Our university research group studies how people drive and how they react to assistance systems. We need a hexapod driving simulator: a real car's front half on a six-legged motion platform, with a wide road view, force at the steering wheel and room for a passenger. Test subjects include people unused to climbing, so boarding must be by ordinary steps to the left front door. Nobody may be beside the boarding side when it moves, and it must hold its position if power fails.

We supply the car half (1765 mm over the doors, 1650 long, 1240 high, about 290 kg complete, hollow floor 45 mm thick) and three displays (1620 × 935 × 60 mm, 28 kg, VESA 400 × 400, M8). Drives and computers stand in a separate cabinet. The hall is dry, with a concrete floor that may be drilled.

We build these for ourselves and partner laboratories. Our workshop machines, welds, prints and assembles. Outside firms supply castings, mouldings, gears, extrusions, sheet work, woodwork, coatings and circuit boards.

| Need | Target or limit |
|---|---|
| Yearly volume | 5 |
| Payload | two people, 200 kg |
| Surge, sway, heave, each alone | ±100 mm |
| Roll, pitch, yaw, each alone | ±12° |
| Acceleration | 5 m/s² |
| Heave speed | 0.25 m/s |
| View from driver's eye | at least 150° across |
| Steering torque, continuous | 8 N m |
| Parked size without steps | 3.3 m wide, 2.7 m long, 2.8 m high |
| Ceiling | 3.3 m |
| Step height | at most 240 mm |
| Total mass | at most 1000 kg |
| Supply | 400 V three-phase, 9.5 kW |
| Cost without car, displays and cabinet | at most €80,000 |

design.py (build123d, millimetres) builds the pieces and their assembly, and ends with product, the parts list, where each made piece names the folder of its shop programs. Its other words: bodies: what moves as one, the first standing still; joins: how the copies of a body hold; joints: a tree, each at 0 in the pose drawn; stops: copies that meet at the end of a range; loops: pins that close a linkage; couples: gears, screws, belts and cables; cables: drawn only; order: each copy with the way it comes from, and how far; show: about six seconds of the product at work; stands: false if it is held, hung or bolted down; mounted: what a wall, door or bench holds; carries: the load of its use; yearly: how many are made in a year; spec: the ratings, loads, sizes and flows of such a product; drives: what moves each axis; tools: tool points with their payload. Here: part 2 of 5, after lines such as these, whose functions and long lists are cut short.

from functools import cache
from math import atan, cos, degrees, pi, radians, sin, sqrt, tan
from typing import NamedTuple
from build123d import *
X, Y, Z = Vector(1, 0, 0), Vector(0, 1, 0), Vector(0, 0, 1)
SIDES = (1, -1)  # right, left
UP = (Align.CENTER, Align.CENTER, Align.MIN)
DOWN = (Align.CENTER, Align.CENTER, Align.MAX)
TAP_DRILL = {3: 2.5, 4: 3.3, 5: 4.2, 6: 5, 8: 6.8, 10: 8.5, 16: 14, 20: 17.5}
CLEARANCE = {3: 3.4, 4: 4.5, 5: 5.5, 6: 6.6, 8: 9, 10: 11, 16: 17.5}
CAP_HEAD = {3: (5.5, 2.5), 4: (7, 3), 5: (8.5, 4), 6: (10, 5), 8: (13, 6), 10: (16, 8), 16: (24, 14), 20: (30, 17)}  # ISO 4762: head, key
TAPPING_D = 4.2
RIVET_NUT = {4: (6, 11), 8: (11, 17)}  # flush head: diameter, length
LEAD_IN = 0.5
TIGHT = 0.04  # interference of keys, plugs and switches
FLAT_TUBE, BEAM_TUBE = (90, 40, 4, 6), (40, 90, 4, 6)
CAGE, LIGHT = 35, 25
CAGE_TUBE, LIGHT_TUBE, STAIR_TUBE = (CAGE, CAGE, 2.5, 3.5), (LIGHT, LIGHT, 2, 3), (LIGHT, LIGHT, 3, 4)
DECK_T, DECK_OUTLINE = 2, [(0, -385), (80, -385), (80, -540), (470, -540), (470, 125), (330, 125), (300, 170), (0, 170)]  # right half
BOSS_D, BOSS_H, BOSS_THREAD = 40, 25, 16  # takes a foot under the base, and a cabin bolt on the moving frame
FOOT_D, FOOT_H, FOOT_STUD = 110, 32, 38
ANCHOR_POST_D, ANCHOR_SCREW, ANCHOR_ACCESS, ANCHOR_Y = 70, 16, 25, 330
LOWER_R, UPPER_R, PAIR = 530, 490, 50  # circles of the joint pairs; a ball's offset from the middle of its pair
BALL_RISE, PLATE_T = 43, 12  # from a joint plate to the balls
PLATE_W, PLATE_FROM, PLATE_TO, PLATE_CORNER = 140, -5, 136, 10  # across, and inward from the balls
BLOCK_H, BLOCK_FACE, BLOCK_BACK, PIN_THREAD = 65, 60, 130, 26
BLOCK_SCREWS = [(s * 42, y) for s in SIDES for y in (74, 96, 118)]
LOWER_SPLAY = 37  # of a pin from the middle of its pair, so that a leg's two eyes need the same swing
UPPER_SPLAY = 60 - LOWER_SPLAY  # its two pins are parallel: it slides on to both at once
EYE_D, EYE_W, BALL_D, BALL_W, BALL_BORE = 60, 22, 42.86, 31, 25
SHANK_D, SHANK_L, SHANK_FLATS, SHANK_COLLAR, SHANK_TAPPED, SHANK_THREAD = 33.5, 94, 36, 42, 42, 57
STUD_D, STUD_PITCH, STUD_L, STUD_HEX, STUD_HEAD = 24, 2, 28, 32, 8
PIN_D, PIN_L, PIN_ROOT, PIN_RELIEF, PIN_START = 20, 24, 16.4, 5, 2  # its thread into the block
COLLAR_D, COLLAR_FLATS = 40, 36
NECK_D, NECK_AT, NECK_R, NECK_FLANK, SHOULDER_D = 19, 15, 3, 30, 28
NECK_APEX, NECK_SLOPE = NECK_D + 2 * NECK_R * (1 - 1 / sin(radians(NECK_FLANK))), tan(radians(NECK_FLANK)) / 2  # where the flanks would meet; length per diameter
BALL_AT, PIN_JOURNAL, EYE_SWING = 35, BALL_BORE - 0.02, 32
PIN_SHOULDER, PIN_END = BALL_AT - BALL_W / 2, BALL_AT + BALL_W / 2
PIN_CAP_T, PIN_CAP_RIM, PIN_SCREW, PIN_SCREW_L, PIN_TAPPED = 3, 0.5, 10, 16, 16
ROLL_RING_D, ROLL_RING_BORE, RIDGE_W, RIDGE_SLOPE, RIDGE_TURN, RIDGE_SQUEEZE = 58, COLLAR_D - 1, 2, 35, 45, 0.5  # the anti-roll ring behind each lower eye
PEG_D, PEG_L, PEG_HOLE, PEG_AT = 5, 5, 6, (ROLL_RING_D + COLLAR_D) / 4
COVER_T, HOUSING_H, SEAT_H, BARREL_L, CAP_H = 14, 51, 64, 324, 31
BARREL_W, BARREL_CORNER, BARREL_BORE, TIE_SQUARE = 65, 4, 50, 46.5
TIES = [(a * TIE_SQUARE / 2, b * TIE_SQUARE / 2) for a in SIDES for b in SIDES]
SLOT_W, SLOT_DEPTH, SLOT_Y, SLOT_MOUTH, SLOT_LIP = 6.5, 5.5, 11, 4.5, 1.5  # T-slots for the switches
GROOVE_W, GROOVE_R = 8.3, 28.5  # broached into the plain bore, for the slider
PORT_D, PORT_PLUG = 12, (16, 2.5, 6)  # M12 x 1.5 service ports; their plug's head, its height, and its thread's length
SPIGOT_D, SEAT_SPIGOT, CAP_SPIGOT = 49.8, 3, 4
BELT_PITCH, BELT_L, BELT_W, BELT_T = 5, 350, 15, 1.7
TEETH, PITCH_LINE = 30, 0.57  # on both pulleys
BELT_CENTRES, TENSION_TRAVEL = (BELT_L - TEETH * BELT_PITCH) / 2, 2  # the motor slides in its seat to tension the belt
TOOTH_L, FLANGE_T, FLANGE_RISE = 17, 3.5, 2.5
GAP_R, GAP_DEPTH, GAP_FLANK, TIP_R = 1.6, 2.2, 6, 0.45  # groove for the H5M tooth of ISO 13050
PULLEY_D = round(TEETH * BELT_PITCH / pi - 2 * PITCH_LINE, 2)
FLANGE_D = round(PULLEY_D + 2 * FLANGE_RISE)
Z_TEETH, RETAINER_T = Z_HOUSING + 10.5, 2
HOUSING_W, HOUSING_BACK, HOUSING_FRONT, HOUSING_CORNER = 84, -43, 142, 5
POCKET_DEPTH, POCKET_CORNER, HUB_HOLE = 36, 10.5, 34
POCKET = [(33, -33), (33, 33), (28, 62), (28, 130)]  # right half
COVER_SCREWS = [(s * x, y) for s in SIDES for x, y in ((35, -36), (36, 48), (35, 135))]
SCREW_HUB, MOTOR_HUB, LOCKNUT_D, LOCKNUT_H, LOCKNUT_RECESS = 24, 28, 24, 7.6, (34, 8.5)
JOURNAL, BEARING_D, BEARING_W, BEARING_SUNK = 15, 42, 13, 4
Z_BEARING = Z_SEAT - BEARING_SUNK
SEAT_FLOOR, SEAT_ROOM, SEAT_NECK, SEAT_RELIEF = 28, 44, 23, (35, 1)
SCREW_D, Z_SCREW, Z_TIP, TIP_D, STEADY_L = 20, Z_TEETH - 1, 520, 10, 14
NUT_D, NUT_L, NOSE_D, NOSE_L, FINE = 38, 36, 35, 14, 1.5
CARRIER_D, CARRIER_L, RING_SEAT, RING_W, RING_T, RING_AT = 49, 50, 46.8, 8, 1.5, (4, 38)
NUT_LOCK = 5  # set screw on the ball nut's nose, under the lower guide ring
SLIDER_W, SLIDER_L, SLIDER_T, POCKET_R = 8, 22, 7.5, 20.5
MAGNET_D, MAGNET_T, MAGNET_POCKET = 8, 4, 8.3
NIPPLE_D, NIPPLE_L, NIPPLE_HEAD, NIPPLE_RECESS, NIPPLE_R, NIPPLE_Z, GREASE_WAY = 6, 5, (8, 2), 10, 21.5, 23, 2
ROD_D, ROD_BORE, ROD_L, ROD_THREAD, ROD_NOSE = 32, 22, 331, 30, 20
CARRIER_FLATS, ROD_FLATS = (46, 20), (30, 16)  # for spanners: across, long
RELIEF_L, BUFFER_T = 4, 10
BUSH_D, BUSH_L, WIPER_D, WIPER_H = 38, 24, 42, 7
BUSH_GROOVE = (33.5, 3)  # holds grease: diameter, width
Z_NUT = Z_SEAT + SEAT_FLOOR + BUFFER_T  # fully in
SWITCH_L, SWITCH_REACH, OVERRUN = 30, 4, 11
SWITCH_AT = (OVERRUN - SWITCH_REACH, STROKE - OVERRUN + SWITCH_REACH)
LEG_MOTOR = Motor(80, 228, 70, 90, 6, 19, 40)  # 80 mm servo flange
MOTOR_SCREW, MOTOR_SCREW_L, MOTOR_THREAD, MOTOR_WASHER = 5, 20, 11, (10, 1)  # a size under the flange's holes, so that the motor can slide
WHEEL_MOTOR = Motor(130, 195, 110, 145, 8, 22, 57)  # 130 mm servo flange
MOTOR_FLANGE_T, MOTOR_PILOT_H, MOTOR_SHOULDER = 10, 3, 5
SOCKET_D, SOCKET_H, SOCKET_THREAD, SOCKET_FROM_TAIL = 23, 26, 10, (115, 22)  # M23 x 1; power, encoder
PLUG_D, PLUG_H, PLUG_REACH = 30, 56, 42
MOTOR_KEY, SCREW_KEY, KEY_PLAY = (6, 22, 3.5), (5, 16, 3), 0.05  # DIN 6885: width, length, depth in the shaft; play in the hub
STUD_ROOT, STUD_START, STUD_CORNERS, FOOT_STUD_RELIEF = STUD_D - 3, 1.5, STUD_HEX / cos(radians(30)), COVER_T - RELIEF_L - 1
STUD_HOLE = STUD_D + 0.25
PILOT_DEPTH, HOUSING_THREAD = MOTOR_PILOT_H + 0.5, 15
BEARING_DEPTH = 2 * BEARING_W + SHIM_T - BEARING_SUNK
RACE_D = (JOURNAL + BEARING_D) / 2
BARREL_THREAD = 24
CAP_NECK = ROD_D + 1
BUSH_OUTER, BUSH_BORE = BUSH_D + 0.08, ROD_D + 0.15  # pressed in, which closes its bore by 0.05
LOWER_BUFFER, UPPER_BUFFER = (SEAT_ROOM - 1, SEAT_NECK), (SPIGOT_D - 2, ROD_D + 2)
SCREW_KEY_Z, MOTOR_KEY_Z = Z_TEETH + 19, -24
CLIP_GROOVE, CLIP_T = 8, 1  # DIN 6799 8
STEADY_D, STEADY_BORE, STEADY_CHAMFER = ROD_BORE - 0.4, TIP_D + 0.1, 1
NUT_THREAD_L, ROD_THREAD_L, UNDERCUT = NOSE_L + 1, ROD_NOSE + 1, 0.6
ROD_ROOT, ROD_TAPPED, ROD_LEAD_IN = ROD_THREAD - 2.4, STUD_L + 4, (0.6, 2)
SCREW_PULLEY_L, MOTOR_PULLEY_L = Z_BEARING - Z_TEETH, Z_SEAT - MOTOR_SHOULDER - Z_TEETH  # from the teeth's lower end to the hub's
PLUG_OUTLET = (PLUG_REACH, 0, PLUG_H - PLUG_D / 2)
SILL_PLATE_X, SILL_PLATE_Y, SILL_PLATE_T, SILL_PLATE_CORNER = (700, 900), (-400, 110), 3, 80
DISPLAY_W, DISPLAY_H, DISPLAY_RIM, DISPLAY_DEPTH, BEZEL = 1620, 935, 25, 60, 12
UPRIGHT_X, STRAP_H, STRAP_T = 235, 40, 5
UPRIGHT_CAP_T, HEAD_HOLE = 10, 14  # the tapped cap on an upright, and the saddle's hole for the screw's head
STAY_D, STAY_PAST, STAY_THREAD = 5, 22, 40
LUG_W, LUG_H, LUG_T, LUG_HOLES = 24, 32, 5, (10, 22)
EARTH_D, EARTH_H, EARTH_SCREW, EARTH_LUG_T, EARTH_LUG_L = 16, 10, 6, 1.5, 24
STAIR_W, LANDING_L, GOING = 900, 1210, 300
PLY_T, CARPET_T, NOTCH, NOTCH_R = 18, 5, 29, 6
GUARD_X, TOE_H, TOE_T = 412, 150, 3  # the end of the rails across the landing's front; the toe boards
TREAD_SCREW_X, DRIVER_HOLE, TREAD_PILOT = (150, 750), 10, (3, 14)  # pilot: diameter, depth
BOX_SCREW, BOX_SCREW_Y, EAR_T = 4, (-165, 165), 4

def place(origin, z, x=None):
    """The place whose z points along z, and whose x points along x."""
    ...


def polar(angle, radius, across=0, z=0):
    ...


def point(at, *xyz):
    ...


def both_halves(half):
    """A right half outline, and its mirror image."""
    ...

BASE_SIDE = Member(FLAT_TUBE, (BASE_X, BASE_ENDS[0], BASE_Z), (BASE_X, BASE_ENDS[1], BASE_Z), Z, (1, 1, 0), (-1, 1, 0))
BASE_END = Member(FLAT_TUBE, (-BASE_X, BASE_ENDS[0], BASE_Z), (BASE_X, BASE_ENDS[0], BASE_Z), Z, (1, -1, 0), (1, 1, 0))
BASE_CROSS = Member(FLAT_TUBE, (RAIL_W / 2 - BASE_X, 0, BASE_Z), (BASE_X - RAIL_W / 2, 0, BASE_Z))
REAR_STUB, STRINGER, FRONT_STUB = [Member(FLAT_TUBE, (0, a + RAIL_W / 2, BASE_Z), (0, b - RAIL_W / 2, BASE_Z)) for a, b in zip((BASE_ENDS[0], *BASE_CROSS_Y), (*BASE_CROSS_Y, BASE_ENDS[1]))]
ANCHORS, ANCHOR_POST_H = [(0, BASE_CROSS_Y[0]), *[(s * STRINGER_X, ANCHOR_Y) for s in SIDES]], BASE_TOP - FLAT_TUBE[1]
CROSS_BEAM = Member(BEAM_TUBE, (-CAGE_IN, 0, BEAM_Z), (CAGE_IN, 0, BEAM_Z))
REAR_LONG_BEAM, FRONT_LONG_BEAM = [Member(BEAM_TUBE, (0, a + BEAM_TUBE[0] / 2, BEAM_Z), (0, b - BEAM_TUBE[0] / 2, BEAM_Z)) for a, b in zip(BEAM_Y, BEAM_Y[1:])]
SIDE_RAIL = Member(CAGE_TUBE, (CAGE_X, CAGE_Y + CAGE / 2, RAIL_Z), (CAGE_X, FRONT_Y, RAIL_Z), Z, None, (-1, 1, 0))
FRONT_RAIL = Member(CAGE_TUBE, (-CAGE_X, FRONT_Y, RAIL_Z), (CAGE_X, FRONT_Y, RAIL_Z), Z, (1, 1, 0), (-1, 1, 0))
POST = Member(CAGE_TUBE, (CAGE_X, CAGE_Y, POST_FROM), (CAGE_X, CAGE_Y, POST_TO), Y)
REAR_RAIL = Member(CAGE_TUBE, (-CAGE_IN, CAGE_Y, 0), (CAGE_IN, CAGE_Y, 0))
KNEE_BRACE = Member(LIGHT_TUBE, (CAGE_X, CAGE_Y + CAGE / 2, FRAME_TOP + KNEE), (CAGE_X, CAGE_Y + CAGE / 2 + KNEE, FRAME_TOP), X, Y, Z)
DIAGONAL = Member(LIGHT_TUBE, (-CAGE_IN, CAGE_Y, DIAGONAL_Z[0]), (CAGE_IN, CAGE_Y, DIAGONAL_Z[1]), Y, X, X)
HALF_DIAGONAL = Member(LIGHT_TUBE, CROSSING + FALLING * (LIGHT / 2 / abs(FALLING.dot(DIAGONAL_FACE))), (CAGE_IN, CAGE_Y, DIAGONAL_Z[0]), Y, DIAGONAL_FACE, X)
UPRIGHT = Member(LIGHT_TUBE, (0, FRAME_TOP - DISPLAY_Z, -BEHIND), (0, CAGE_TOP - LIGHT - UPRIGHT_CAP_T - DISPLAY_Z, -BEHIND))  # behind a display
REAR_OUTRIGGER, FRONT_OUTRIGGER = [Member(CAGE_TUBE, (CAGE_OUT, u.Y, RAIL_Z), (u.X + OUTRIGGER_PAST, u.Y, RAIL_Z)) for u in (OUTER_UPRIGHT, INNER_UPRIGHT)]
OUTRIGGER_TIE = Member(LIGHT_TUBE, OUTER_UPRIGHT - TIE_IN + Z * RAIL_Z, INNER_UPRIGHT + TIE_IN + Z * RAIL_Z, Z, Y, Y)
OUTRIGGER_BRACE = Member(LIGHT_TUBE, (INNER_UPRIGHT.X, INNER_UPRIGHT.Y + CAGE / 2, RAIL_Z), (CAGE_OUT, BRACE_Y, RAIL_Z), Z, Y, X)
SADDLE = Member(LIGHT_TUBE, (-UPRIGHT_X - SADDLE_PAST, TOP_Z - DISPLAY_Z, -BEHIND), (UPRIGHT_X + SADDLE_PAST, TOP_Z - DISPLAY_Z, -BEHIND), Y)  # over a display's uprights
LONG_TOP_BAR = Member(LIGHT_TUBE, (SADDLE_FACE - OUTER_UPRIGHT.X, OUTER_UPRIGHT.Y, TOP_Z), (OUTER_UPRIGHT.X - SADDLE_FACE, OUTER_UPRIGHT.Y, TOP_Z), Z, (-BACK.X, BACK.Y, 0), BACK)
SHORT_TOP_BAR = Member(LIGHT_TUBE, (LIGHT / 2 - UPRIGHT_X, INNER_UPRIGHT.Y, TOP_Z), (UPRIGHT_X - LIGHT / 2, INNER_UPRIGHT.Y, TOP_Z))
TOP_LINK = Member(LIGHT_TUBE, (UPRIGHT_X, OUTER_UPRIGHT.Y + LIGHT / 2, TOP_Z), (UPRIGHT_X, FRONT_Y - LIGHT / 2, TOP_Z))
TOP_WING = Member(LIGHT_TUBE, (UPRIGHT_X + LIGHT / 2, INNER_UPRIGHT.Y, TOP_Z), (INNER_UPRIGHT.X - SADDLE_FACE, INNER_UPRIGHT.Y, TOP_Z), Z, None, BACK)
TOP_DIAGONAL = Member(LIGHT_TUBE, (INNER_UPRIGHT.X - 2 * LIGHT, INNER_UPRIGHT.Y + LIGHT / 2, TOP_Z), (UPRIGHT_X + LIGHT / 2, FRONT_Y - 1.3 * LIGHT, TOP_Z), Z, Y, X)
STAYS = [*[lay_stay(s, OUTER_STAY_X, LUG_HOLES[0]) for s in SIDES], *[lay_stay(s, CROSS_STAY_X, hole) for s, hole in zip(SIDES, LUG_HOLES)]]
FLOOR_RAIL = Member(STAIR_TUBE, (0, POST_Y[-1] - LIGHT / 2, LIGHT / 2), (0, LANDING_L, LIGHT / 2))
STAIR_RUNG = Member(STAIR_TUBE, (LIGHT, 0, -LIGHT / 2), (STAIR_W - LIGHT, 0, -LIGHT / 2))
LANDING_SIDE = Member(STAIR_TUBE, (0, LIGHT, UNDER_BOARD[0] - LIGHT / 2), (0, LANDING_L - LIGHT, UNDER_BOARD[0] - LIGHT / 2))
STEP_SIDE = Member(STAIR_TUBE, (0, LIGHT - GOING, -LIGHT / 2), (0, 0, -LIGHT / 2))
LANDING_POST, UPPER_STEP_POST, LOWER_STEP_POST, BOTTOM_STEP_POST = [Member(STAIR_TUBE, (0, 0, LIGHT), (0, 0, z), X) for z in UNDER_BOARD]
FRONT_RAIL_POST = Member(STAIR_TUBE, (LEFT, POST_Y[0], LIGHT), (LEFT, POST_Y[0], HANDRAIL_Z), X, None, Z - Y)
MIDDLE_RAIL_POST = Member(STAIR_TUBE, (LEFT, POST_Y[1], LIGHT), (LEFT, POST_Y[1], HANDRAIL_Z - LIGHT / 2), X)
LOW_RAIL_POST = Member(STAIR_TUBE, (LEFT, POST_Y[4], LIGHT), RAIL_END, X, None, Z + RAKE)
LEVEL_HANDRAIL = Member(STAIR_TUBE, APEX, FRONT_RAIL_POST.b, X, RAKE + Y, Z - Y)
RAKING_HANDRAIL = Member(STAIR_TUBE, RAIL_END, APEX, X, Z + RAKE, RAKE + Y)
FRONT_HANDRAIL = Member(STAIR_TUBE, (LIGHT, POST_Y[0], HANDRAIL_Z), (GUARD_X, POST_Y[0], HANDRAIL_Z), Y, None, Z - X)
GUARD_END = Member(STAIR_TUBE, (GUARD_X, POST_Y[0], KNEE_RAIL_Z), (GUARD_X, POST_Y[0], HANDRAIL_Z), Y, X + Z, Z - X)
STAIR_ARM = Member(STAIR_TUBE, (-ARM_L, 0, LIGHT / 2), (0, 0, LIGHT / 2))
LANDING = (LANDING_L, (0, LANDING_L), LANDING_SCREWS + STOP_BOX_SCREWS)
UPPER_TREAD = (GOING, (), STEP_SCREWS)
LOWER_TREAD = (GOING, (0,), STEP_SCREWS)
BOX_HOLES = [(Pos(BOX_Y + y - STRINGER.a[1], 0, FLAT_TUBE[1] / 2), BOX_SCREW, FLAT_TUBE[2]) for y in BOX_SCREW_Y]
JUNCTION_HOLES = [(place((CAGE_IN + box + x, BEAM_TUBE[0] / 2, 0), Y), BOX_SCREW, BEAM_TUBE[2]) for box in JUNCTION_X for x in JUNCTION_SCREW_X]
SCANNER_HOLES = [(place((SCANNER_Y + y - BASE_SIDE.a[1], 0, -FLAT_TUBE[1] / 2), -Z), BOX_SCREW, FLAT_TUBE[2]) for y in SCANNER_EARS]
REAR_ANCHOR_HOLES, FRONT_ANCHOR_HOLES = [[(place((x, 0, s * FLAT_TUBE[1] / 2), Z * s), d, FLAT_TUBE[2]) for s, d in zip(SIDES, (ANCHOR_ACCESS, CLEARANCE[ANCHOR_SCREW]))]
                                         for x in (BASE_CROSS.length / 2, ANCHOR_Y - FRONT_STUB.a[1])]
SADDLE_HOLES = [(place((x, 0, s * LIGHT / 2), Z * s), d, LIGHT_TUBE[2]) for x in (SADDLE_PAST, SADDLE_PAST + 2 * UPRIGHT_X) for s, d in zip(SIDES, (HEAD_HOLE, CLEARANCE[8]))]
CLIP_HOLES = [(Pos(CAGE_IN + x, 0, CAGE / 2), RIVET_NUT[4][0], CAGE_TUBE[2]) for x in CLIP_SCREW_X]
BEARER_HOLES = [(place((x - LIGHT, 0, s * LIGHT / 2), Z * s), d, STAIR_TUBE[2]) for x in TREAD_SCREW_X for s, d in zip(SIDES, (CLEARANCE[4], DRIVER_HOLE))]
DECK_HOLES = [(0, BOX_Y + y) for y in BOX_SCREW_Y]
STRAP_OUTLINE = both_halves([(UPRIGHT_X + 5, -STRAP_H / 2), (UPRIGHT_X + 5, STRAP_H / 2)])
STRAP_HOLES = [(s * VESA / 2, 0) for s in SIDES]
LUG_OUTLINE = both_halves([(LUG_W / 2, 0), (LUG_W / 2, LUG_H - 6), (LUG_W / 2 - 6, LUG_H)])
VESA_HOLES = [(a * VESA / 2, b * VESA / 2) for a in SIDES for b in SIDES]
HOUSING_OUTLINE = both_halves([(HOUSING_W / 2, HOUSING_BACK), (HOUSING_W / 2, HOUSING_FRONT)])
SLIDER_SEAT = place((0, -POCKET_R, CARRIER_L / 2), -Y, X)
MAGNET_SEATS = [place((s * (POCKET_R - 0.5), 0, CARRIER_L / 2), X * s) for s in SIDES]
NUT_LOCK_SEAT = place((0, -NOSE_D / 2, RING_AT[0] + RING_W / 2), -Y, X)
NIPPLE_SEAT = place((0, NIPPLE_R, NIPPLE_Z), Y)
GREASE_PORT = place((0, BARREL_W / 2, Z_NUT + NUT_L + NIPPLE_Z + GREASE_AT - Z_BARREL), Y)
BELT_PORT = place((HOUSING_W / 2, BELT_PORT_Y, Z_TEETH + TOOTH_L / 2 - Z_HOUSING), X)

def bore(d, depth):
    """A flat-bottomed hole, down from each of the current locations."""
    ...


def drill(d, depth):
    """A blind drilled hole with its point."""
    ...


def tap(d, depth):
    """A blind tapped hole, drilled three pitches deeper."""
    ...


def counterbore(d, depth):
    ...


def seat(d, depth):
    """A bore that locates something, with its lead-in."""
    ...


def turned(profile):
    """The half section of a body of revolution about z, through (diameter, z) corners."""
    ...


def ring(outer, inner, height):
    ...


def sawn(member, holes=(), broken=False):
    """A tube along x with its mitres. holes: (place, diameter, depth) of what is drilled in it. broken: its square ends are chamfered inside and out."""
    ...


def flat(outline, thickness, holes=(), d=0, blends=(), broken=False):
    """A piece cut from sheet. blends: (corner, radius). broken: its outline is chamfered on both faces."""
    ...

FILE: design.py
# ================================================================== standard parts

@cache
def make_cap_screw(d, length):
    """ISO 4762."""
    head, key = CAP_HEAD[d]
    with BuildPart() as screw:
        revolve(turned([(0, -length), (d, -length), (d, 0), (head, 0), (head, 0.9 * d), (0.88 * head, d), (0, d)]), Axis.Z)
        with BuildSketch(Plane.XY.offset(d)):
            RegularPolygon(key / 2, 6, major_radius=False)
        extrude(amount=-0.55 * d, mode=Mode.SUBTRACT)
    return screw.part


def make_motor_screw():
    """A cap screw with its captive washer, which stands on z = 0."""
    d, thickness = MOTOR_WASHER
    with BuildPart() as screw:
        Cylinder(d / 2, thickness, align=UP)
        add(Pos(0, 0, thickness) * make_cap_screw(MOTOR_SCREW, MOTOR_SCREW_L))
    return screw.part


@cache
def make_button_screw(length):
    """ISO 7380, M5."""
    with BuildPart() as screw:
        revolve(turned([(0, -length), (5, -length), (5, 0), (9.5, 0), (9.5, 0.5), (7.6, 1.9), (5, 2.75), (0, 2.75)]), Axis.Z)
        with BuildSketch(Plane.XY.offset(2.75)):
            RegularPolygon(3 / 2, 6, major_radius=False)
        extrude(amount=-1.6, mode=Mode.SUBTRACT)
    return screw.part


@cache
def make_tapping_screw(length):
    d = TAPPING_D
    with BuildPart() as screw:
        revolve(turned([(0, -length), (0.8, -length), (d, 0.8 * d - length), (d, 0), (8, 0), (8, 2), (5.2, 3.5), (0, 3.5)]), Axis.Z)
    return screw.part


@cache
def make_nut(d, flats, height):
    with BuildPart() as nut:
        with BuildSketch():
            RegularPolygon(flats / 2, 6, major_radius=False)
            Circle(d / 2, mode=Mode.SUBTRACT)
        extrude(amount=height)
    return nut.part


def make_stay_nut():
    """ISO 7040."""
    with BuildPart() as nut:
        add(make_nut(STAY_D, 8, 4.7))
        add(ring(7.5, STAY_D, 6.2))
    return nut.part


def make_rivet_nut(d):
    """Its bulge behind the wall is left out"""
    outer, length = RIVET_NUT[d]
    with BuildPart() as nut:
        Cylinder((outer + TIGHT) / 2, length, align=DOWN)
        Hole(d / 2)
    return nut.part


@cache
def make_set_screw(d, length):
    """ISO 4026."""
    with BuildPart() as screw:
        Cylinder(d / 2, length, align=DOWN)
        with BuildSketch():
            RegularPolygon(d / 4, 6, major_radius=False)
        extrude(amount=-0.4 * d, mode=Mode.SUBTRACT)
    return screw.part


@cache
def make_washer(outer, inner, thickness):
    return ring(outer, inner, thickness)


@cache
def make_key(size, under=0):
    """DIN 6885 form A, lying on z = 0 with its length along y. So much under size, it is the key's seat."""
    width, length, _ = size
    with BuildPart() as key:
        with BuildSketch():
            SlotOverall(length - under, width - under, rotation=90)
        extrude(amount=width)
    return key.part


@cache
def make_tube_plug(section):
    """A plug for square tube; its stem points to -z. Its ribs are left out"""
    w, _, wall, r = section
    with BuildPart() as plug:
        with BuildSketch():
            RectangleRounded(w, w, r)
        extrude(amount=2)
        with BuildSketch():
            RectangleRounded(w - 2 * wall + TIGHT, w - 2 * wall + TIGHT, 2)
            RectangleRounded(w - 2 * wall - 4, w - 2 * wall - 4, 1, mode=Mode.SUBTRACT)
        extrude(amount=-10)
    return plug.part


# ================================================================== base

def make_base_side():
    """Tapped M4 for the scanner; on the right side these holes face the floor."""
    return sawn(BASE_SIDE, SCANNER_HOLES)


def make_base_end():
    return sawn(BASE_END)


def make_base_cross_member():
    return sawn(BASE_CROSS)


def make_rear_cross_member():
    """The anchor screw goes in through the wide hole on top, and bears on the bottom wall."""
    return sawn(BASE_CROSS, REAR_ANCHOR_HOLES)


def make_rear_stub():
    return sawn(REAR_STUB)


def make_stringer():
    return sawn(STRINGER)


def make_middle_stringer():
    """Tapped M4 for the terminal box."""
    return sawn(STRINGER, BOX_HOLES)


def make_base_deck():
    """Carries the terminal box and the legs' cables."""
    return flat(both_halves(DECK_OUTLINE), DECK_T, DECK_HOLES, CLEARANCE[BOX_SCREW], broken=True)


def make_front_stub():
    return sawn(FRONT_STUB, FRONT_ANCHOR_HOLES)


def make_anchor_post():
    """The base is shimmed level on these three; the corner feet are then screwed down until they bear."""
    return ring(ANCHOR_POST_D, CLEARANCE[ANCHOR_SCREW], ANCHOR_POST_H)


def make_floor_anchor():
    """A cap screw in a bonded sleeve. What lies in the concrete is left undrawn"""
    return make_cap_screw(ANCHOR_SCREW, ANCHOR_POST_H + FLAT_TUBE[2])


@cache
def make_boss():
    with BuildPart() as boss:
        Cylinder(BOSS_D / 2, BOSS_H, align=UP)
        chamfer(boss.edges().filter_by(GeomType.CIRCLE), LEAD_IN)
        Hole(BOSS_THREAD / 2)
    return boss.part


def make_earth_boss():
    """Its face and thread stay bare of paint."""
    with BuildPart() as boss:
        Cylinder(EARTH_D / 2, EARTH_H, align=UP)
        chamfer(boss.edges().filter_by(GeomType.CIRCLE), LEAD_IN)
        Hole(EARTH_SCREW / 2)
    return boss.part


def make_foot():
    with BuildPart() as foot:
        revolve(turned([(0, 0), (FOOT_D - 8, 0), (FOOT_D, 4), (FOOT_D, FOOT_H - 12), (FOOT_D - 14, FOOT_H - 4), (30, FOOT_H), (BOSS_THREAD, FOOT_H), (BOSS_THREAD, FOOT_H + FOOT_STUD), (0, FOOT_H + FOOT_STUD)]), Axis.Z)
    return foot.part


@cache
def make_joint_plate():
    """Welded to a frame and tapped M10 for a joint block."""
    with BuildPart() as plate:
        with BuildSketch():
            with Locations((0, (PLATE_FROM + PLATE_TO) / 2)):
                RectangleRounded(PLATE_W, PLATE_TO - PLATE_FROM, PLATE_CORNER)
            with Locations(*BLOCK_SCREWS):
                Circle(10 / 2, mode=Mode.SUBTRACT)
        extrude(amount=-PLATE_T)
    return plate.part


def pin_seat(splay, side):
    """Where a pin bears on its joint block; z points out along the pin."""
    out = Vector(side * sin(radians(splay)), -cos(radians(splay)), 0)
    return place(Vector(side * PAIR, 0, BALL_RISE) - out * BALL_AT, out, Z.cross(out))


def ring_seat(side):
    """Where an anti-roll ring lies on the lower block; x runs down along its ridge, to its peg."""
    return pin_seat(LOWER_SPLAY, side) * Rot(0, 0, side * RIDGE_TURN - 90)


def block_outline(splay):
    nose, cheek = (point(pin_seat(splay, 1), s * BLOCK_FACE / 2, 0, 0) for s in (-1, 1))
    return both_halves([(nose.X, nose.Y), (cheek.X, cheek.Y), (cheek.X, BLOCK_BACK)])


def joint_block(splay, rings=()):
    """Takes the pins of two legs, each on a face square to it."""
    with BuildPart() as block:
        with BuildSketch():
            Polygon(*block_outline(splay), align=None)
        extrude(amount=BLOCK_H, dir=Z)
        with Locations(*[pin_seat(splay, s) for s in SIDES]):
            tap(PIN_D, PIN_THREAD)
        for at in rings:
            with Locations(at * Pos(PEG_AT, 0)):
                drill(PEG_D, PEG_HOLE)
        with Locations(*[(x, y, BLOCK_H) for x, y in BLOCK_SCREWS]):
            counterbore(10, BLOCK_H)
    return block.part


def make_lower_block():
    return joint_block(LOWER_SPLAY, [ring_seat(s) for s in SIDES])


def make_upper_block():
    return joint_block(UPPER_SPLAY)


def make_joint_pin():
    """Tightened to 400 Nm, so that its collar, not its thread, takes the leg's bending.

    The neck sees 115 MPa each way in a ride, and 390 MPa at the drive's peak force.
    """
    thread_end = [(0, -PIN_L), (PIN_D - 2 * PIN_START, -PIN_L), (PIN_D, PIN_START - PIN_L), (PIN_D, -PIN_RELIEF), (PIN_ROOT, -PIN_RELIEF), (PIN_ROOT, 0)]
    neck = [(d, NECK_AT + side * (d - NECK_APEX) * NECK_SLOPE) for d, side in ((COLLAR_D, -1), (NECK_APEX, 0), (SHOULDER_D, 1))]
    journal = [(SHOULDER_D, PIN_SHOULDER), (PIN_JOURNAL, PIN_SHOULDER), (PIN_JOURNAL, PIN_END - LEAD_IN), (PIN_JOURNAL - 2 * LEAD_IN, PIN_END), (0, PIN_END)]
    with BuildPart() as pin:
        with BuildSketch(Plane.XZ) as half:
            Polygon(*[(d / 2, z) for d, z in [*thread_end, (COLLAR_D, 0), *neck, *journal]], align=None)
            fillet(half.vertices().sort_by_distance((NECK_APEX / 2, NECK_AT, 0))[0], NECK_R)
        revolve(axis=Axis.Z)
        with Locations(*[(0, s * (COLLAR_FLATS + COLLAR_D) / 2) for s in SIDES]):
            Box(COLLAR_D, COLLAR_D, NECK_AT, align=UP, mode=Mode.SUBTRACT)
        with Locations((0, 0, PIN_END)):
            tap(PIN_SCREW, PIN_TAPPED)
    return pin.part


def make_pin_cap():
    """Seats on the pin's end and keeps the ball on. It lies within the ball's round, so that the eye swings over it."""
    hole = CLEARANCE[PIN_SCREW]
    with BuildPart() as cap:
        revolve(turned([(hole, 0), (SHOULDER_D, 0), (SHOULDER_D, PIN_CAP_RIM), (NECK_D, PIN_CAP_T), (hole, PIN_CAP_T)]), Axis.Z)
    return cap.part


# ================================================================== moving frame, cage and display frame


def make_rear_cross_beam():
    """Tapped M4 for junction box and mains box. Its ends lie open under the side rails."""
    return sawn(CROSS_BEAM, JUNCTION_HOLES, broken=True)


def make_cross_beam():
    """Its ends lie open under the side rails."""
    return sawn(CROSS_BEAM, broken=True)


def make_rear_long_beam():
    return sawn(REAR_LONG_BEAM)


def make_front_long_beam():
    return sawn(FRONT_LONG_BEAM)


def make_side_rail():
    return sawn(SIDE_RAIL)


def make_front_rail():
    return sawn(FRONT_RAIL)


def make_sill_plate():
    """Covers the frame under a door's sill."""
    width, half = SILL_PLATE_X[1] - SILL_PLATE_X[0], (SILL_PLATE_Y[1] - SILL_PLATE_Y[0]) / 2
    return flat([(0, -half), (width, -half), (width, half), (0, half)], SILL_PLATE_T, blends=[((width, s * half), SILL_PLATE_CORNER) for s in SIDES], broken=True)


def make_cage_post():
    return sawn(POST)


def make_lower_rear_rail():
    """Drilled for the rivet nuts of two cable clips."""
    return sawn(REAR_RAIL, CLIP_HOLES)


def make_upper_rear_rail():
    return sawn(REAR_RAIL)


def make_knee_brace():
    return sawn(KNEE_BRACE)


def make_diagonal():
    return sawn(DIAGONAL)


def make_half_diagonal():
    return sawn(HALF_DIAGONAL)


def make_rear_outrigger():
    return sawn(REAR_OUTRIGGER)


def make_front_outrigger():
    return sawn(FRONT_OUTRIGGER)


def make_outrigger_tie():
    return sawn(OUTRIGGER_TIE)


def make_outrigger_brace():
    return sawn(OUTRIGGER_BRACE)


def make_upright():
    return sawn(UPRIGHT)


def make_upright_cap():
    """Welded on an upright, and tapped M8 for the top frame."""
    with BuildPart() as cap:
        with BuildSketch():
            RectangleRounded(LIGHT, LIGHT, LIGHT_TUBE[3])
            Circle(8 / 2, mode=Mode.SUBTRACT)
        extrude(amount=UPRIGHT_CAP_T)
    return cap.part


def make_top_saddle():
    """The screws go in through the wide holes on top, and bear on the bottom wall."""
    return sawn(SADDLE, SADDLE_HOLES)


def make_long_top_bar():
    return sawn(LONG_TOP_BAR)


def make_short_top_bar():
    return sawn(SHORT_TOP_BAR)


def make_top_link():
    return sawn(TOP_LINK)


def make_top_wing():
    return sawn(TOP_WING)


def make_top_diagonal():
    return sawn(TOP_DIAGONAL)


def make_display_strap():
    return flat(STRAP_OUTLINE, STRAP_T, STRAP_HOLES, CLEARANCE[8], broken=True)


def make_stay_lug():
    """Two holes, so that the crossing stays pass each other."""
    return flat(LUG_OUTLINE, LUG_T, [(0, y) for y in LUG_HOLES], CLEARANCE[STAY_D])


def stay(span):
    """A rod with M5 on both ends."""
    with BuildPart() as rod:
        with Locations((0, 0, -STAY_PAST)):
            Cylinder(STAY_D / 2, span + 2 * STAY_PAST, align=UP)
    return rod.part


def make_outer_stay():
    return stay(STAYS[0][1])


def make_cross_stay():
    return stay(STAYS[2][1])


def make_display():
    with BuildPart() as display:
        Box(DISPLAY_W, DISPLAY_H, DISPLAY_RIM, align=DOWN)
        fillet(display.edges().filter_by(Axis.Z), 6)
        with BuildSketch(Plane.XY.offset(-DISPLAY_RIM)):
            Rectangle(DISPLAY_W - 200, DISPLAY_H - 140)
        with BuildSketch(Plane.XY.offset(-DISPLAY_DEPTH)):
            Rectangle(DISPLAY_W - 420, DISPLAY_H - 300)
        loft()
        Box(DISPLAY_W - 2 * BEZEL, DISPLAY_H - 2 * BEZEL, 4, align=DOWN, mode=Mode.SUBTRACT)
        with Locations(*[place((x, y, -DISPLAY_DEPTH), -Z) for x, y in VESA_HOLES]):
            bore(8, 16)
        with Locations(*[(s * 430, 200 + 14 * k, -DISPLAY_DEPTH) for s in SIDES for k in range(6)]):  # vents
            Box(240, 6, 6, mode=Mode.SUBTRACT)
    return display.part


def make_screen():
    with BuildPart() as screen:
        with Locations((0, 0, -1)):
            Box(DISPLAY_W - 2 * BEZEL - 3, DISPLAY_H - 2 * BEZEL - 3, 3, align=DOWN)
    return screen.part


def make_camera():
    """A small camera on a spring clip; z runs along the tube, x toward the cabin."""
    with BuildPart() as camera:
        Box(LIGHT + 10, LIGHT + 10, 30)
        Box(LIGHT, LIGHT, 30, mode=Mode.SUBTRACT)
        with Locations((0, -LIGHT / 2)):
            Box(LIGHT, 12, 30, mode=Mode.SUBTRACT)
        with Locations((5, LIGHT / 2 + 5 + 16)):
            Box(62, 32, 44)
        with Locations(place((36, LIGHT / 2 + 21, 0), X)):
            Cylinder(12, 22, align=UP)
        with Locations(place((-LIGHT / 2 - 5, 0, 0), -X)):
            Cylinder(11, 22, align=UP)
    return camera.part


# ================================================================== stair

def make_floor_rail():
    return sawn(FLOOR_RAIL)


def make_stair_rung():
    return sawn(STAIR_RUNG)


def make_tread_bearer():
    """The screws go in through the wide holes underneath, and bear on the top wall."""
    return sawn(STAIR_RUNG, BEARER_HOLES)


def make_landing_side():
    """A third one is the knee rail."""
    return sawn(LANDING_SIDE)


def make_step_side():
    return sawn(STEP_SIDE)


def make_landing_post():
    return sawn(LANDING_POST)


def make_upper_step_post():
    return sawn(UPPER_STEP_POST)


def make_lower_step_post():
    return sawn(LOWER_STEP_POST)


def make_bottom_step_post():
    return sawn(BOTTOM_STEP_POST)


def make_front_rail_post():
    return sawn(FRONT_RAIL_POST)


def make_middle_rail_post():
    return sawn(MIDDLE_RAIL_POST)


def make_low_rail_post():
    return sawn(LOW_RAIL_POST)


def make_level_handrail():
    return sawn(LEVEL_HANDRAIL)


def make_raking_handrail():
    return sawn(RAKING_HANDRAIL)


def make_front_handrail():
    """Turned over, it is the knee rail of the landing's front end too."""
    return sawn(FRONT_HANDRAIL)


def make_guard_end():
    return sawn(GUARD_END)


def make_stair_arm():
    """Lies on the floor and keeps the stair from tipping outward."""
    return sawn(STAIR_ARM)


def toe_board(length):
    return flat([(0, 0), (length, 0), (length, TOE_H), (0, TOE_H)], TOE_T, broken=True)


def make_side_toe_board():
    return toe_board(LANDING_L)


def make_front_toe_board():
    return toe_board(STAIR_W)


def board_shape(board):
    """A tread from above, notched round the handrail's posts."""
    length, notches, _ = board
    with BuildSketch() as shape:
        Rectangle(STAIR_W, length, align=Align.MIN)
        for y in notches:
            with Locations((0, y)):
                RectangleRounded(2 * NOTCH, 2 * NOTCH, NOTCH_R, mode=Mode.SUBTRACT)
    return shape.sketch


def tread(board):
    with BuildPart() as ply:
        extrude(board_shape(board), PLY_T)
        with Locations(*[place((x, y, 0), -Z) for x, y in board[2]]):
            drill(*TREAD_PILOT)
    return ply.part


def carpet(board):
    with BuildPart() as felt:
        extrude(board_shape(board), CARPET_T)
    return felt.part


def make_landing_board():
    return tread(LANDING)


def make_upper_tread():
    """The next step down takes the same board and carpet; the bottom one's are notched for the low rail post."""
    return tread(UPPER_TREAD)


def make_lower_tread():
    return tread(LOWER_TREAD)


def make_landing_carpet():
    return carpet(LANDING)


def make_upper_carpet():
    return carpet(UPPER_TREAD)


def make_lower_carpet():
    return carpet(LOWER_TREAD)


# ================================================================== leg: an electric cylinder with its motor folded back beside it

def rod_end_eye(shank):
    """An eye about its ball, on a shank along z through these (diameter, z) corners."""
    with BuildPart() as eye:
        Cylinder(EYE_D / 2, EYE_W, rotation=(90, 0, 0))
        chamfer(eye.edges().filter_by(GeomType.CIRCLE), 2)
        revolve(turned([(0, 24), (EYE_W - 5, 24), (EYE_W - 5, 31), *shank, (0, SHANK_L)]), Axis.Z)
        Sphere(BALL_D / 2 + 0.05, mode=Mode.SUBTRACT)
    return eye.part


def make_rod_end():
    """The lower one, tapped M24 x 2."""
    with BuildPart() as eye:
        add(rod_end_eye([(EYE_W + 2, 37), (SHANK_D, 52), (SHANK_D, SHANK_L - 16), (SHANK_COLLAR, SHANK_L - 12), (SHANK_COLLAR, SHANK_L)]))
        with Locations(*[(s * (SHANK_FLATS / 2 + 5), 0, SHANK_L) for s in SIDES]):
            Box(10, SHANK_FLATS, 16, align=DOWN, mode=Mode.SUBTRACT)
        with Locations((0, 0, SHANK_L)):
            bore(STUD_D, SHANK_TAPPED)
    return eye.part


def make_upper_rod_end():
    """Screwed into the push rod, turned square to its pin, and locked by the jam nut."""
    return rod_end_eye([(STUD_D, SHANK_L - SHANK_THREAD), (STUD_D, SHANK_L - STUD_START), (STUD_D - 2 * STUD_START, SHANK_L)])


def make_rod_end_ball():
    with BuildPart() as ball:
        Sphere(BALL_D / 2)
        Box(BALL_D + 2, BALL_D + 2, BALL_W, mode=Mode.INTERSECT)
        Hole(BALL_BORE / 2)
    return ball.part


def make_anti_roll_ring():
    """Hard rubber, stretched over the pin's collar and clocked by its peg.

    Its ridge presses on the lower eye across the leg: the eye rocks freely over it, but the motor's weight can't roll the leg over.
    """
    top, half = BALL_AT - EYE_W / 2 + RIDGE_SQUEEZE, ROLL_RING_D / 2 + 1
    with BuildPart() as rubber:
        add(ring(ROLL_RING_D, ROLL_RING_BORE, top))
        with BuildSketch(Plane.YZ):
            Polygon(*both_halves([(half, 0), (half, top - (half - RIDGE_W / 2) * tan(radians(RIDGE_SLOPE))), (RIDGE_W / 2, top)]), align=None)
        extrude(amount=half, both=True, mode=Mode.INTERSECT)
        with Locations((PEG_AT, 0)):
            Cylinder(PEG_D / 2, PEG_L, align=DOWN)
    return rubber.part


def make_foot_stud():
    """A low-headed bolt, M24 x 2, that draws the lower rod end against the belt cover."""
    length, relief = COVER_T + STUD_L, FOOT_STUD_RELIEF
    with BuildPart() as bolt:
        with BuildSketch():
            RegularPolygon(STUD_HEX / 2, 6, major_radius=False)
        extrude(amount=-STUD_HEAD)
        revolve(turned([(0, 0), (STUD_D, 0), (STUD_D, relief), (STUD_ROOT, relief), (STUD_ROOT, relief + RELIEF_L), (STUD_D, relief + RELIEF_L),
                        (STUD_D, length - STUD_START), (STUD_D - 2 * STUD_START, length), (0, length)]), Axis.Z)
    return bolt.part


def housing_shape():
    with BuildSketch() as shape:
        Polygon(*HOUSING_OUTLINE, align=None)
        fillet(shape.vertices(), HOUSING_CORNER)
    return shape.sketch


def make_belt_cover():
    """Closes the belt housing and passes the leg's thrust to the lower rod end."""
    with BuildPart() as cover:
        extrude(housing_shape(), COVER_T, dir=Z)
        Hole(STUD_HOLE / 2)
        with Locations(*[place((x, y, 0), -Z) for x, y in COVER_SCREWS]):
            counterbore(6, COVER_T)
    return cover.part


def motor_holes(motor, y=0):
    half = motor.bolt_circle / 2 / sqrt(2)
    return [(a * half, y + b * half) for a in SIDES for b in SIDES]

def pocket_shape():
    with BuildSketch() as shape:
        Polygon(*both_halves(POCKET), align=None)
        fillet(shape.vertices(), POCKET_CORNER)
    return shape.sketch


def pilot_shape():
    """The seat of the motor's pilot, drawn out along the belt."""
    with BuildSketch() as shape:
        with Locations((0, BELT_CENTRES)):
            SlotCenterToCenter(TENSION_TRAVEL, LEG_MOTOR.pilot + 0.1, rotation=90)
    return shape.sketch


def make_belt_housing():
    with BuildPart() as housing:
        extrude(housing_shape(), HOUSING_H, dir=Z)
        extrude(pocket_shape(), POCKET_DEPTH, dir=Z, mode=Mode.SUBTRACT)
        with Locations((0, 0, HOUSING_H), (0, BELT_CENTRES, HOUSING_H)):
            bore(HUB_HOLE, HOUSING_H - POCKET_DEPTH)
        with Locations((0, 0, HOUSING_H)):
            seat(BEARING_D, BEARING_SUNK)
        extrude(Pos(0, 0, HOUSING_H) * pilot_shape(), -PILOT_DEPTH, mode=Mode.SUBTRACT)
        with Locations(*[(x, y, HOUSING_H) for x, y in motor_holes(LEG_MOTOR, BELT_CENTRES)]):
            tap(MOTOR_SCREW, MOTOR_THREAD)
        with Locations(*[place((x, y, POCKET_DEPTH), -Z) for x, y in TIES]):
            counterbore(8, HOUSING_H - POCKET_DEPTH)
        with Locations(*[place((x, y, 0), -Z) for x, y in COVER_SCREWS]):
            tap(6, HOUSING_THREAD)
        with Locations(BELT_PORT):
            bore(PORT_D, HOUSING_W / 2)
    return housing.part


def square_shape():
    with BuildSketch() as shape:
        RectangleRounded(BARREL_W, BARREL_W, BARREL_CORNER)
    return shape.sketch


def spigot(height):
    return turned([(0, 0), (SPIGOT_D, 0), (SPIGOT_D, height - LEAD_IN), (SPIGOT_D - 2 * LEAD_IN, height), (0, height)])


def make_bearing_housing():
    """The lower bearing stands out of it, and centres it on the belt housing."""
    with BuildPart() as housing:
        extrude(square_shape(), SEAT_H)
        add(Pos(0, 0, SEAT_H) * Solid.revolve(spigot(SEAT_SPIGOT).face(), 360, Axis.Z))
        with Locations((0, 0, SEAT_H + SEAT_SPIGOT)):
            bore(SEAT_ROOM, SEAT_H + SEAT_SPIGOT - SEAT_FLOOR)
            bore(SEAT_NECK, SEAT_H)
        with Locations(Rot(180, 0, 0)):
            seat(BEARING_D, BEARING_DEPTH)
            bore(SEAT_RELIEF[0], BEARING_DEPTH + SEAT_RELIEF[1])
        with Locations(*TIES):
            Hole(CLEARANCE[8] / 2)
    return housing.part


def slot_place(side, row):
    """The mouth of a T-slot; x points out of the barrel."""
    return Pos(side * BARREL_W / 2, row * SLOT_Y) * Rot(0, 0, 90 - 90 * side)


def slot_shape(tight=0):
    with BuildSketch() as shape:
        Rectangle(SLOT_DEPTH, SLOT_MOUTH, align=(Align.MAX, Align.CENTER))
        with Locations((-(SLOT_DEPTH + SLOT_LIP) / 2, 0)):
            Rectangle(SLOT_DEPTH - SLOT_LIP + tight, SLOT_W + tight)
    return shape.sketch


def barrel_shape():
    """The profile as it is sold."""
    slot = slot_shape()
    with BuildSketch() as shape:
        add(square_shape())
        Circle(BARREL_BORE / 2, mode=Mode.SUBTRACT)
        with Locations(*[slot_place(a, b) for a in SIDES for b in SIDES]):
            add(slot, mode=Mode.SUBTRACT)
        with Locations(*TIES):
            Circle(TAP_DRILL[8] / 2, mode=Mode.SUBTRACT)
    return shape.sketch


def make_barrel():
    with BuildPart() as barrel:
        extrude(barrel_shape(), BARREL_L)
        with Locations(*[at for x, y in TIES for at in (Pos(x, y, BARREL_L), place((x, y, 0), -Z))]):
            bore(8, BARREL_THREAD)
        Box(GROOVE_W, GROOVE_R, BARREL_L, align=(Align.CENTER, Align.MAX, Align.MIN), mode=Mode.SUBTRACT)
        with Locations(GREASE_PORT):
            bore(PORT_D, BARREL_W / 2)
    return barrel.part


def make_port_plug():
    head, height, length = PORT_PLUG
    with BuildPart() as plug:
        Cylinder(head / 2, height, align=UP)
        Cylinder(PORT_D / 2, length, align=DOWN)
        with BuildSketch(Plane.XY.offset(height)):
            RegularPolygon(PORT_D / 4, 6, major_radius=False)
        extrude(amount=-2 * height, mode=Mode.SUBTRACT)
    return plug.part


def make_front_cap():
    with BuildPart() as cap:
        extrude(square_shape(), CAP_H)
        add(Rot(180, 0, 0) * Solid.revolve(spigot(CAP_SPIGOT).face(), 360, Axis.Z))
        Hole(CAP_NECK / 2)
        with Locations(place((0, 0, -CAP_SPIGOT), -Z)):
            seat(BUSH_D, BUSH_L)
        with Locations((0, 0, CAP_H)):
            seat(WIPER_D, WIPER_H)
        with Locations(*[(x, y, CAP_H) for x, y in TIES]):
            counterbore(8, CAP_H)
    return cap.part


def make_rod_bush():
    with BuildPart() as bush:
        add(ring(BUSH_OUTER, BUSH_BORE, BUSH_L))
        chamfer(bush.edges().filter_by(GeomType.CIRCLE), LEAD_IN)
        with Locations((0, 0, BUSH_L / 2)):
            Cylinder(BUSH_GROOVE[0] / 2, BUSH_GROOVE[1], mode=Mode.SUBTRACT)
    return bush.part


def make_wiper():
    with BuildPart() as wiper:
        revolve(turned([(ROD_D + 4, 0), (WIPER_D + 0.1, 0), (WIPER_D + 0.1, WIPER_H), (ROD_D + 4, WIPER_H), (ROD_D + 1, WIPER_H + 2), (ROD_D, WIPER_H + 2), (ROD_D, WIPER_H - 2)]), Axis.Z)
    return wiper.part


def make_lower_buffer():
    return ring(*LOWER_BUFFER, BUFFER_T)


def make_upper_buffer():
    return ring(*UPPER_BUFFER, BUFFER_T)


def make_bearing_outer_ring():
    """With the balls and their cage."""
    with BuildPart() as outer:
        revolve(turned([(BEARING_D, 0), (BEARING_D, BEARING_W), (RACE_D + 6, BEARING_W), (RACE_D + 6, BEARING_W - 2), (RACE_D - 3.9, BEARING_W - 2), (RACE_D - 3.9, 2), (RACE_D + 6, 2), (RACE_D + 6, 0)]), Axis.Z)
    return outer.part


def make_bearing_inner_ring():
    return ring(RACE_D - 4, JOURNAL, BEARING_W)


def key_seat(shaft, size, z):
    """Where a key lies in a shaft along z; it stands out toward +x."""
    return place((shaft / 2 - size[2], 0, z), X, Y)


def keyway_depth(shaft, size):
    return shaft / 2 - size[2] + size[0] + 0.3


def keyed_bore(shaft, size):
    with BuildSketch() as hole:
        Circle(shaft / 2)
        Rectangle(keyway_depth(shaft, size), size[0] + KEY_PLAY, align=(Align.MIN, Align.CENTER))
    return hole.sketch


def make_ball_screw():
    """Bought with its ends machined; its z is the leg's."""
    shoulder, clip = Z_BEARING + 2 * BEARING_W, Z_TIP + STEADY_L + 0.1
    with BuildPart() as screw:
        revolve(turned([(0, Z_SCREW), (JOURNAL, Z_SCREW), (JOURNAL, shoulder), (SCREW_D, shoulder), (SCREW_D, Z_TIP), (TIP_D, Z_TIP), (TIP_D, clip), (CLIP_GROOVE, clip),
                        (CLIP_GROOVE, clip + CLIP_T + 0.05), (TIP_D, clip + CLIP_T + 0.05), (TIP_D, clip + 4), (0, clip + 4)]), Axis.Z)
        add(key_seat(JOURNAL, SCREW_KEY, SCREW_KEY_Z) * make_key(SCREW_KEY, TIGHT), mode=Mode.SUBTRACT)
    return screw.part


def make_ball_nut():
    with BuildPart() as nut:
        Cylinder(NUT_D / 2, NUT_L, align=UP)
        Cylinder(NOSE_D / 2, NUT_L + NOSE_L, align=UP)
        with Locations(*[(0, s * (NUT_D / 2 + 3), NUT_L / 2) for s in SIDES]):  # spanner flats
            Box(NUT_D, 9, 14, mode=Mode.SUBTRACT)
        Hole(SCREW_D / 2 + 0.05)
    return nut.part


def make_steady_bush():
    """Keeps the screw's free end in the middle of the push rod."""
    with BuildPart() as bush:
        add(ring(STEADY_D, STEADY_BORE, STEADY_L))
        chamfer(bush.edges().filter_by(GeomType.CIRCLE).sort_by(SortBy.RADIUS)[-2:], STEADY_CHAMFER)
    return bush.part


def make_e_clip():
    with BuildPart() as clip:
        add(ring(2 * CLIP_GROOVE, CLIP_GROOVE, CLIP_T))
        Box(CLIP_GROOVE + 1, CLIP_GROOVE - 1, CLIP_T, align=(Align.MIN, Align.CENTER, Align.MIN), mode=Mode.SUBTRACT)
    return clip.part


def make_locknut():
    """Slotted, with a nylon ring that locks it."""
    with BuildPart() as nut:
        add(ring(LOCKNUT_D, JOURNAL, LOCKNUT_H))
        with PolarLocations(LOCKNUT_D / 2, 4):
            Box(4, 4, LOCKNUT_H, align=UP, mode=Mode.SUBTRACT)
    return nut.part


def slider_shape(tight=0):
    with BuildSketch() as shape:
        SlotOverall(SLIDER_L + tight, SLIDER_W + tight, rotation=90)
    return shape.sketch


def make_nut_carrier():
    """Joins ball nut and push rod, and rides in the barrel on two guide rings."""
    top = CARRIER_L - ROD_THREAD_L
    with BuildPart() as carrier:
        Cylinder(CARRIER_D / 2, CARRIER_L, align=UP)
        chamfer(carrier.edges().filter_by(GeomType.CIRCLE), LEAD_IN)
        revolve(turned([(0, 0), (NOSE_D, 0), (NOSE_D, NUT_THREAD_L), (NOSE_D + UNDERCUT, NUT_THREAD_L), (NOSE_D + UNDERCUT, NUT_THREAD_L + RELIEF_L), (ROD_BORE, NUT_THREAD_L + RELIEF_L),
                        (ROD_BORE, top - RELIEF_L), (ROD_THREAD + UNDERCUT, top - RELIEF_L), (ROD_THREAD + UNDERCUT, top), (ROD_THREAD, top), (ROD_THREAD, CARRIER_L), (0, CARRIER_L)]), Axis.Z, mode=Mode.SUBTRACT)
        for z in RING_AT:
            add(Pos(0, 0, z) * ring(CARRIER_D, RING_SEAT, RING_W), mode=Mode.SUBTRACT)
        extrude(SLIDER_SEAT * slider_shape(), SLIDER_T, mode=Mode.SUBTRACT)
        with Locations(*MAGNET_SEATS):
            Cylinder(MAGNET_POCKET / 2, 2 * MAGNET_T, align=UP, mode=Mode.SUBTRACT)
        with Locations(NUT_LOCK_SEAT * Pos(0, 0, RING_W)):
            bore(NUT_LOCK, RING_W + 1)
        with Locations(*[place((s * CARRIER_FLATS[0] / 2, 0, CARRIER_L / 2), X * s, Z) for s in SIDES]):
            Box(CARRIER_FLATS[1], CARRIER_D, CARRIER_D, align=UP, mode=Mode.SUBTRACT)
        with Locations(NIPPLE_SEAT):  # grease reaches the screw at the ball nut's mouth
            Cylinder(NIPPLE_RECESS / 2, CARRIER_D, align=UP, mode=Mode.SUBTRACT)
            bore(NIPPLE_D, NIPPLE_L)
            bore(GREASE_WAY, NIPPLE_R)
    return carrier.part


def make_grease_nipple():
    """A flush funnel nipple with a drive-in shank."""
    head, height = NIPPLE_HEAD
    shank, end = NIPPLE_D + TIGHT, LEAD_IN - NIPPLE_L
    with BuildPart() as nipple:
        revolve(turned([(GREASE_WAY, end), (shank, end), (shank, 0), (head, 0), (head, height), (head - 2, height), (GREASE_WAY, LEAD_IN)]), Axis.Z)
    return nipple.part


def make_guide_ring():
    """A strip, laid round its groove with a gap."""
    with BuildPart() as band:
        add(ring(RING_SEAT + 2 * RING_T, RING_SEAT, RING_W - 0.1))
        Box(2, BARREL_BORE, RING_W, align=(Align.CENTER, Align.MIN, Align.MIN), mode=Mode.SUBTRACT)
    return band.part


def make_slider():
    """Runs in the barrel's groove, so that the nut can't turn. It is pressed into the carrier, and the groove's floor keeps it there."""
    with BuildPart() as slider:
        extrude(slider_shape(0.06), SLIDER_T)
    return slider.part


def make_magnet():
    with BuildPart() as magnet:
        Cylinder(MAGNET_D / 2, MAGNET_T, align=UP)
    return magnet.part


def make_push_rod():
    """Hard-chromed hollow shaft: M30 x 1.5 into the carrier, tapped M24 x 2 at the top."""
    with BuildPart() as rod:
        revolve(turned([(ROD_BORE, -ROD_NOSE), (ROD_THREAD - 2, -ROD_NOSE), (ROD_THREAD, 1 - ROD_NOSE), (ROD_THREAD, -RELIEF_L), (ROD_ROOT, -RELIEF_L), (ROD_ROOT, 0), (ROD_D, 0),
                        (ROD_D, ROD_L - ROD_LEAD_IN[1]), (ROD_D - 2 * ROD_LEAD_IN[0], ROD_L), (STUD_D, ROD_L), (STUD_D, ROD_L - ROD_TAPPED), (ROD_BORE, ROD_L - ROD_TAPPED)]), Axis.Z)
        with Locations(*[place((s * ROD_FLATS[0] / 2, 0, ROD_L - ROD_FLATS[1] / 2), X * s, Z) for s in SIDES]):  # they stay outside the wiper
            Box(ROD_FLATS[1], ROD_D, ROD_D, align=UP, mode=Mode.SUBTRACT)
    return rod.part


def toothed():
    """Each gap has a round root and opening flanks; the teeth's tips are rounded."""
    foot = polar(90 + GAP_FLANK, GAP_R)
    mouth = foot + polar(GAP_FLANK, GAP_DEPTH)
    with BuildSketch() as wheel:
        Circle(PULLEY_D / 2)
        with PolarLocations(PULLEY_D / 2 - GAP_DEPTH + GAP_R, TEETH):
            Circle(GAP_R, mode=Mode.SUBTRACT)
            Polygon((foot.X, -foot.Y), (mouth.X, -mouth.Y), (mouth.X, mouth.Y), (foot.X, foot.Y), align=None, mode=Mode.SUBTRACT)
        fillet([v for v in wheel.vertices() if Vector(v).length > PULLEY_D / 2 - 0.01], TIP_R)
    return wheel.sketch


def make_screw_pulley():
    """Its hub clamps the bearings' inner rings; the locknut lies in its recess."""
    with BuildPart() as pulley:
        extrude(toothed(), TOOTH_L)
        with Locations((0, 0, TOOTH_L)):
            Cylinder(FLANGE_D / 2, FLANGE_T, align=UP)
        Cylinder(SCREW_HUB / 2, SCREW_PULLEY_L, align=UP)
        extrude(keyed_bore(JOURNAL, SCREW_KEY), SCREW_PULLEY_L, mode=Mode.SUBTRACT)
        with Locations(Rot(180, 0, 0)):
            bore(*LOCKNUT_RECESS)
    return pulley.part


def make_motor_pulley():
    with BuildPart() as pulley:
        extrude(toothed(), TOOTH_L)
        with Locations((0, 0, TOOTH_L)):
            Cylinder(FLANGE_D / 2, FLANGE_T, align=UP)
        Cylinder(MOTOR_HUB / 2, MOTOR_PULLEY_L, align=UP)
        extrude(keyed_bore(LEG_MOTOR.shaft, MOTOR_KEY), MOTOR_PULLEY_L, mode=Mode.SUBTRACT)
    return pulley.part


def make_pulley_flange():
    """Draws the motor pulley against the shaft's shoulder, and keeps the belt on."""
    return ring(FLANGE_D, CLEARANCE[6], RETAINER_T)


def make_belt():
    """Its back, without the teeth"""
    with BuildPart() as belt:
        with BuildSketch():
            with Locations((0, BELT_CENTRES / 2)):
                SlotCenterToCenter(BELT_CENTRES, PULLEY_D + 2 * BELT_T, rotation=90)
                SlotCenterToCenter(BELT_CENTRES, PULLEY_D, rotation=90, mode=Mode.SUBTRACT)
        extrude(amount=BELT_W, dir=Z)
    return belt.part


def socket_places(motor):
    """Where the power and the encoder plug sit on a motor; z points away from it."""
    return [place((0, motor.flange / 2 + 8, motor.length - z), Y, X) for z in SOCKET_FROM_TAIL]


def servo_case(motor):
    """A brushless servomotor with its brake and encoder in the tail; the flange lies on z = 0, the shaft points to -z."""
    relief = motor.flange / 2 - motor.bolt_circle / 2 / sqrt(2) + motor.screw + 1
    with BuildPart() as case:
        with BuildSketch():
            RectangleRounded(motor.flange, motor.flange, 4)
            with Locations(*motor_holes(motor)):
                Circle(CLEARANCE[motor.screw] / 2, mode=Mode.SUBTRACT)
        extrude(amount=MOTOR_FLANGE_T)
        with BuildSketch():
            Rectangle(motor.flange, motor.flange)
            with GridLocations(motor.flange, motor.flange, 2, 2):
                RectangleRounded(2 * relief, 2 * relief, 7, mode=Mode.SUBTRACT)
        extrude(amount=motor.length)
        for z in (motor.length - 90, motor.length - 45):  # seams of the brake and of the encoder's cover
            with BuildSketch(Plane.XY.offset(z)):
                Rectangle(motor.flange + 2, motor.flange + 2)
                Rectangle(motor.flange - 2, motor.flange - 2, mode=Mode.SUBTRACT)
            extrude(amount=1.5, mode=Mode.SUBTRACT)
        Cylinder(motor.pilot / 2 - 0.01, MOTOR_PILOT_H, align=DOWN)
        with Locations(*[at * Pos(0, 0, -8) for at in socket_places(motor)]):
            Cylinder(SOCKET_D / 2, SOCKET_H, align=UP)
            Box(PLUG_D, PLUG_D, 8, align=UP)
        with Locations((0, 0, motor.length - 30)):
            bore(motor.shaft + 6.1, motor.length)
    return case.part


def servo_rotor(motor):
    with BuildPart() as rotor:
        revolve(turned([(0, -motor.shaft_l), (motor.shaft - 0.01, -motor.shaft_l), (motor.shaft - 0.01, -MOTOR_SHOULDER), (motor.shaft + 6, -MOTOR_SHOULDER), (motor.shaft + 6, motor.length - 30.1), (0, motor.length - 30.1)]), Axis.Z)
        add(key_seat(motor.shaft, MOTOR_KEY, MOTOR_KEY_Z) * make_key(MOTOR_KEY, TIGHT), mode=Mode.SUBTRACT)
        with Locations(place((0, 0, -motor.shaft_l), -Z)):
            bore(6, 16)
    return rotor.part


def make_leg_motor():
    return servo_case(LEG_MOTOR)


def make_leg_motor_rotor():
    return servo_rotor(LEG_MOTOR)


def make_steering_motor():
    return servo_case(WHEEL_MOTOR)


def make_steering_rotor():
    return servo_rotor(WHEEL_MOTOR)


def make_motor_plug():
    """An angled, keyed round plug with its coupling nut; its cable leaves along x."""
    with BuildPart() as plug:
        Cylinder(PLUG_D / 2, PLUG_H, align=UP)
        fillet(plug.edges().sort_by(Axis.Z)[-1], 8)
        Cylinder(PLUG_D / 2 + 2, 14, align=UP)
        with Locations(place(PLUG_OUTLET, X)):
            Cylinder(10, PLUG_REACH, align=DOWN)
        Cylinder(SOCKET_D / 2, SOCKET_H - 8, align=UP, mode=Mode.SUBTRACT)
    return plug.part


def switch_places(leg):
    """In a slot on the barrel's underside, near each end of the stroke."""
    return [leg.at * slot_place(-leg.hand, 1) * Pos(0, 0, Z_NUT + NUT_L + CARRIER_L / 2 + z) for z in SWITCH_AT]


def make_limit_switch():
    with BuildPart() as switch:
        extrude(slot_shape(TIGHT), SWITCH_L / 2, both=True)
    return switch.part
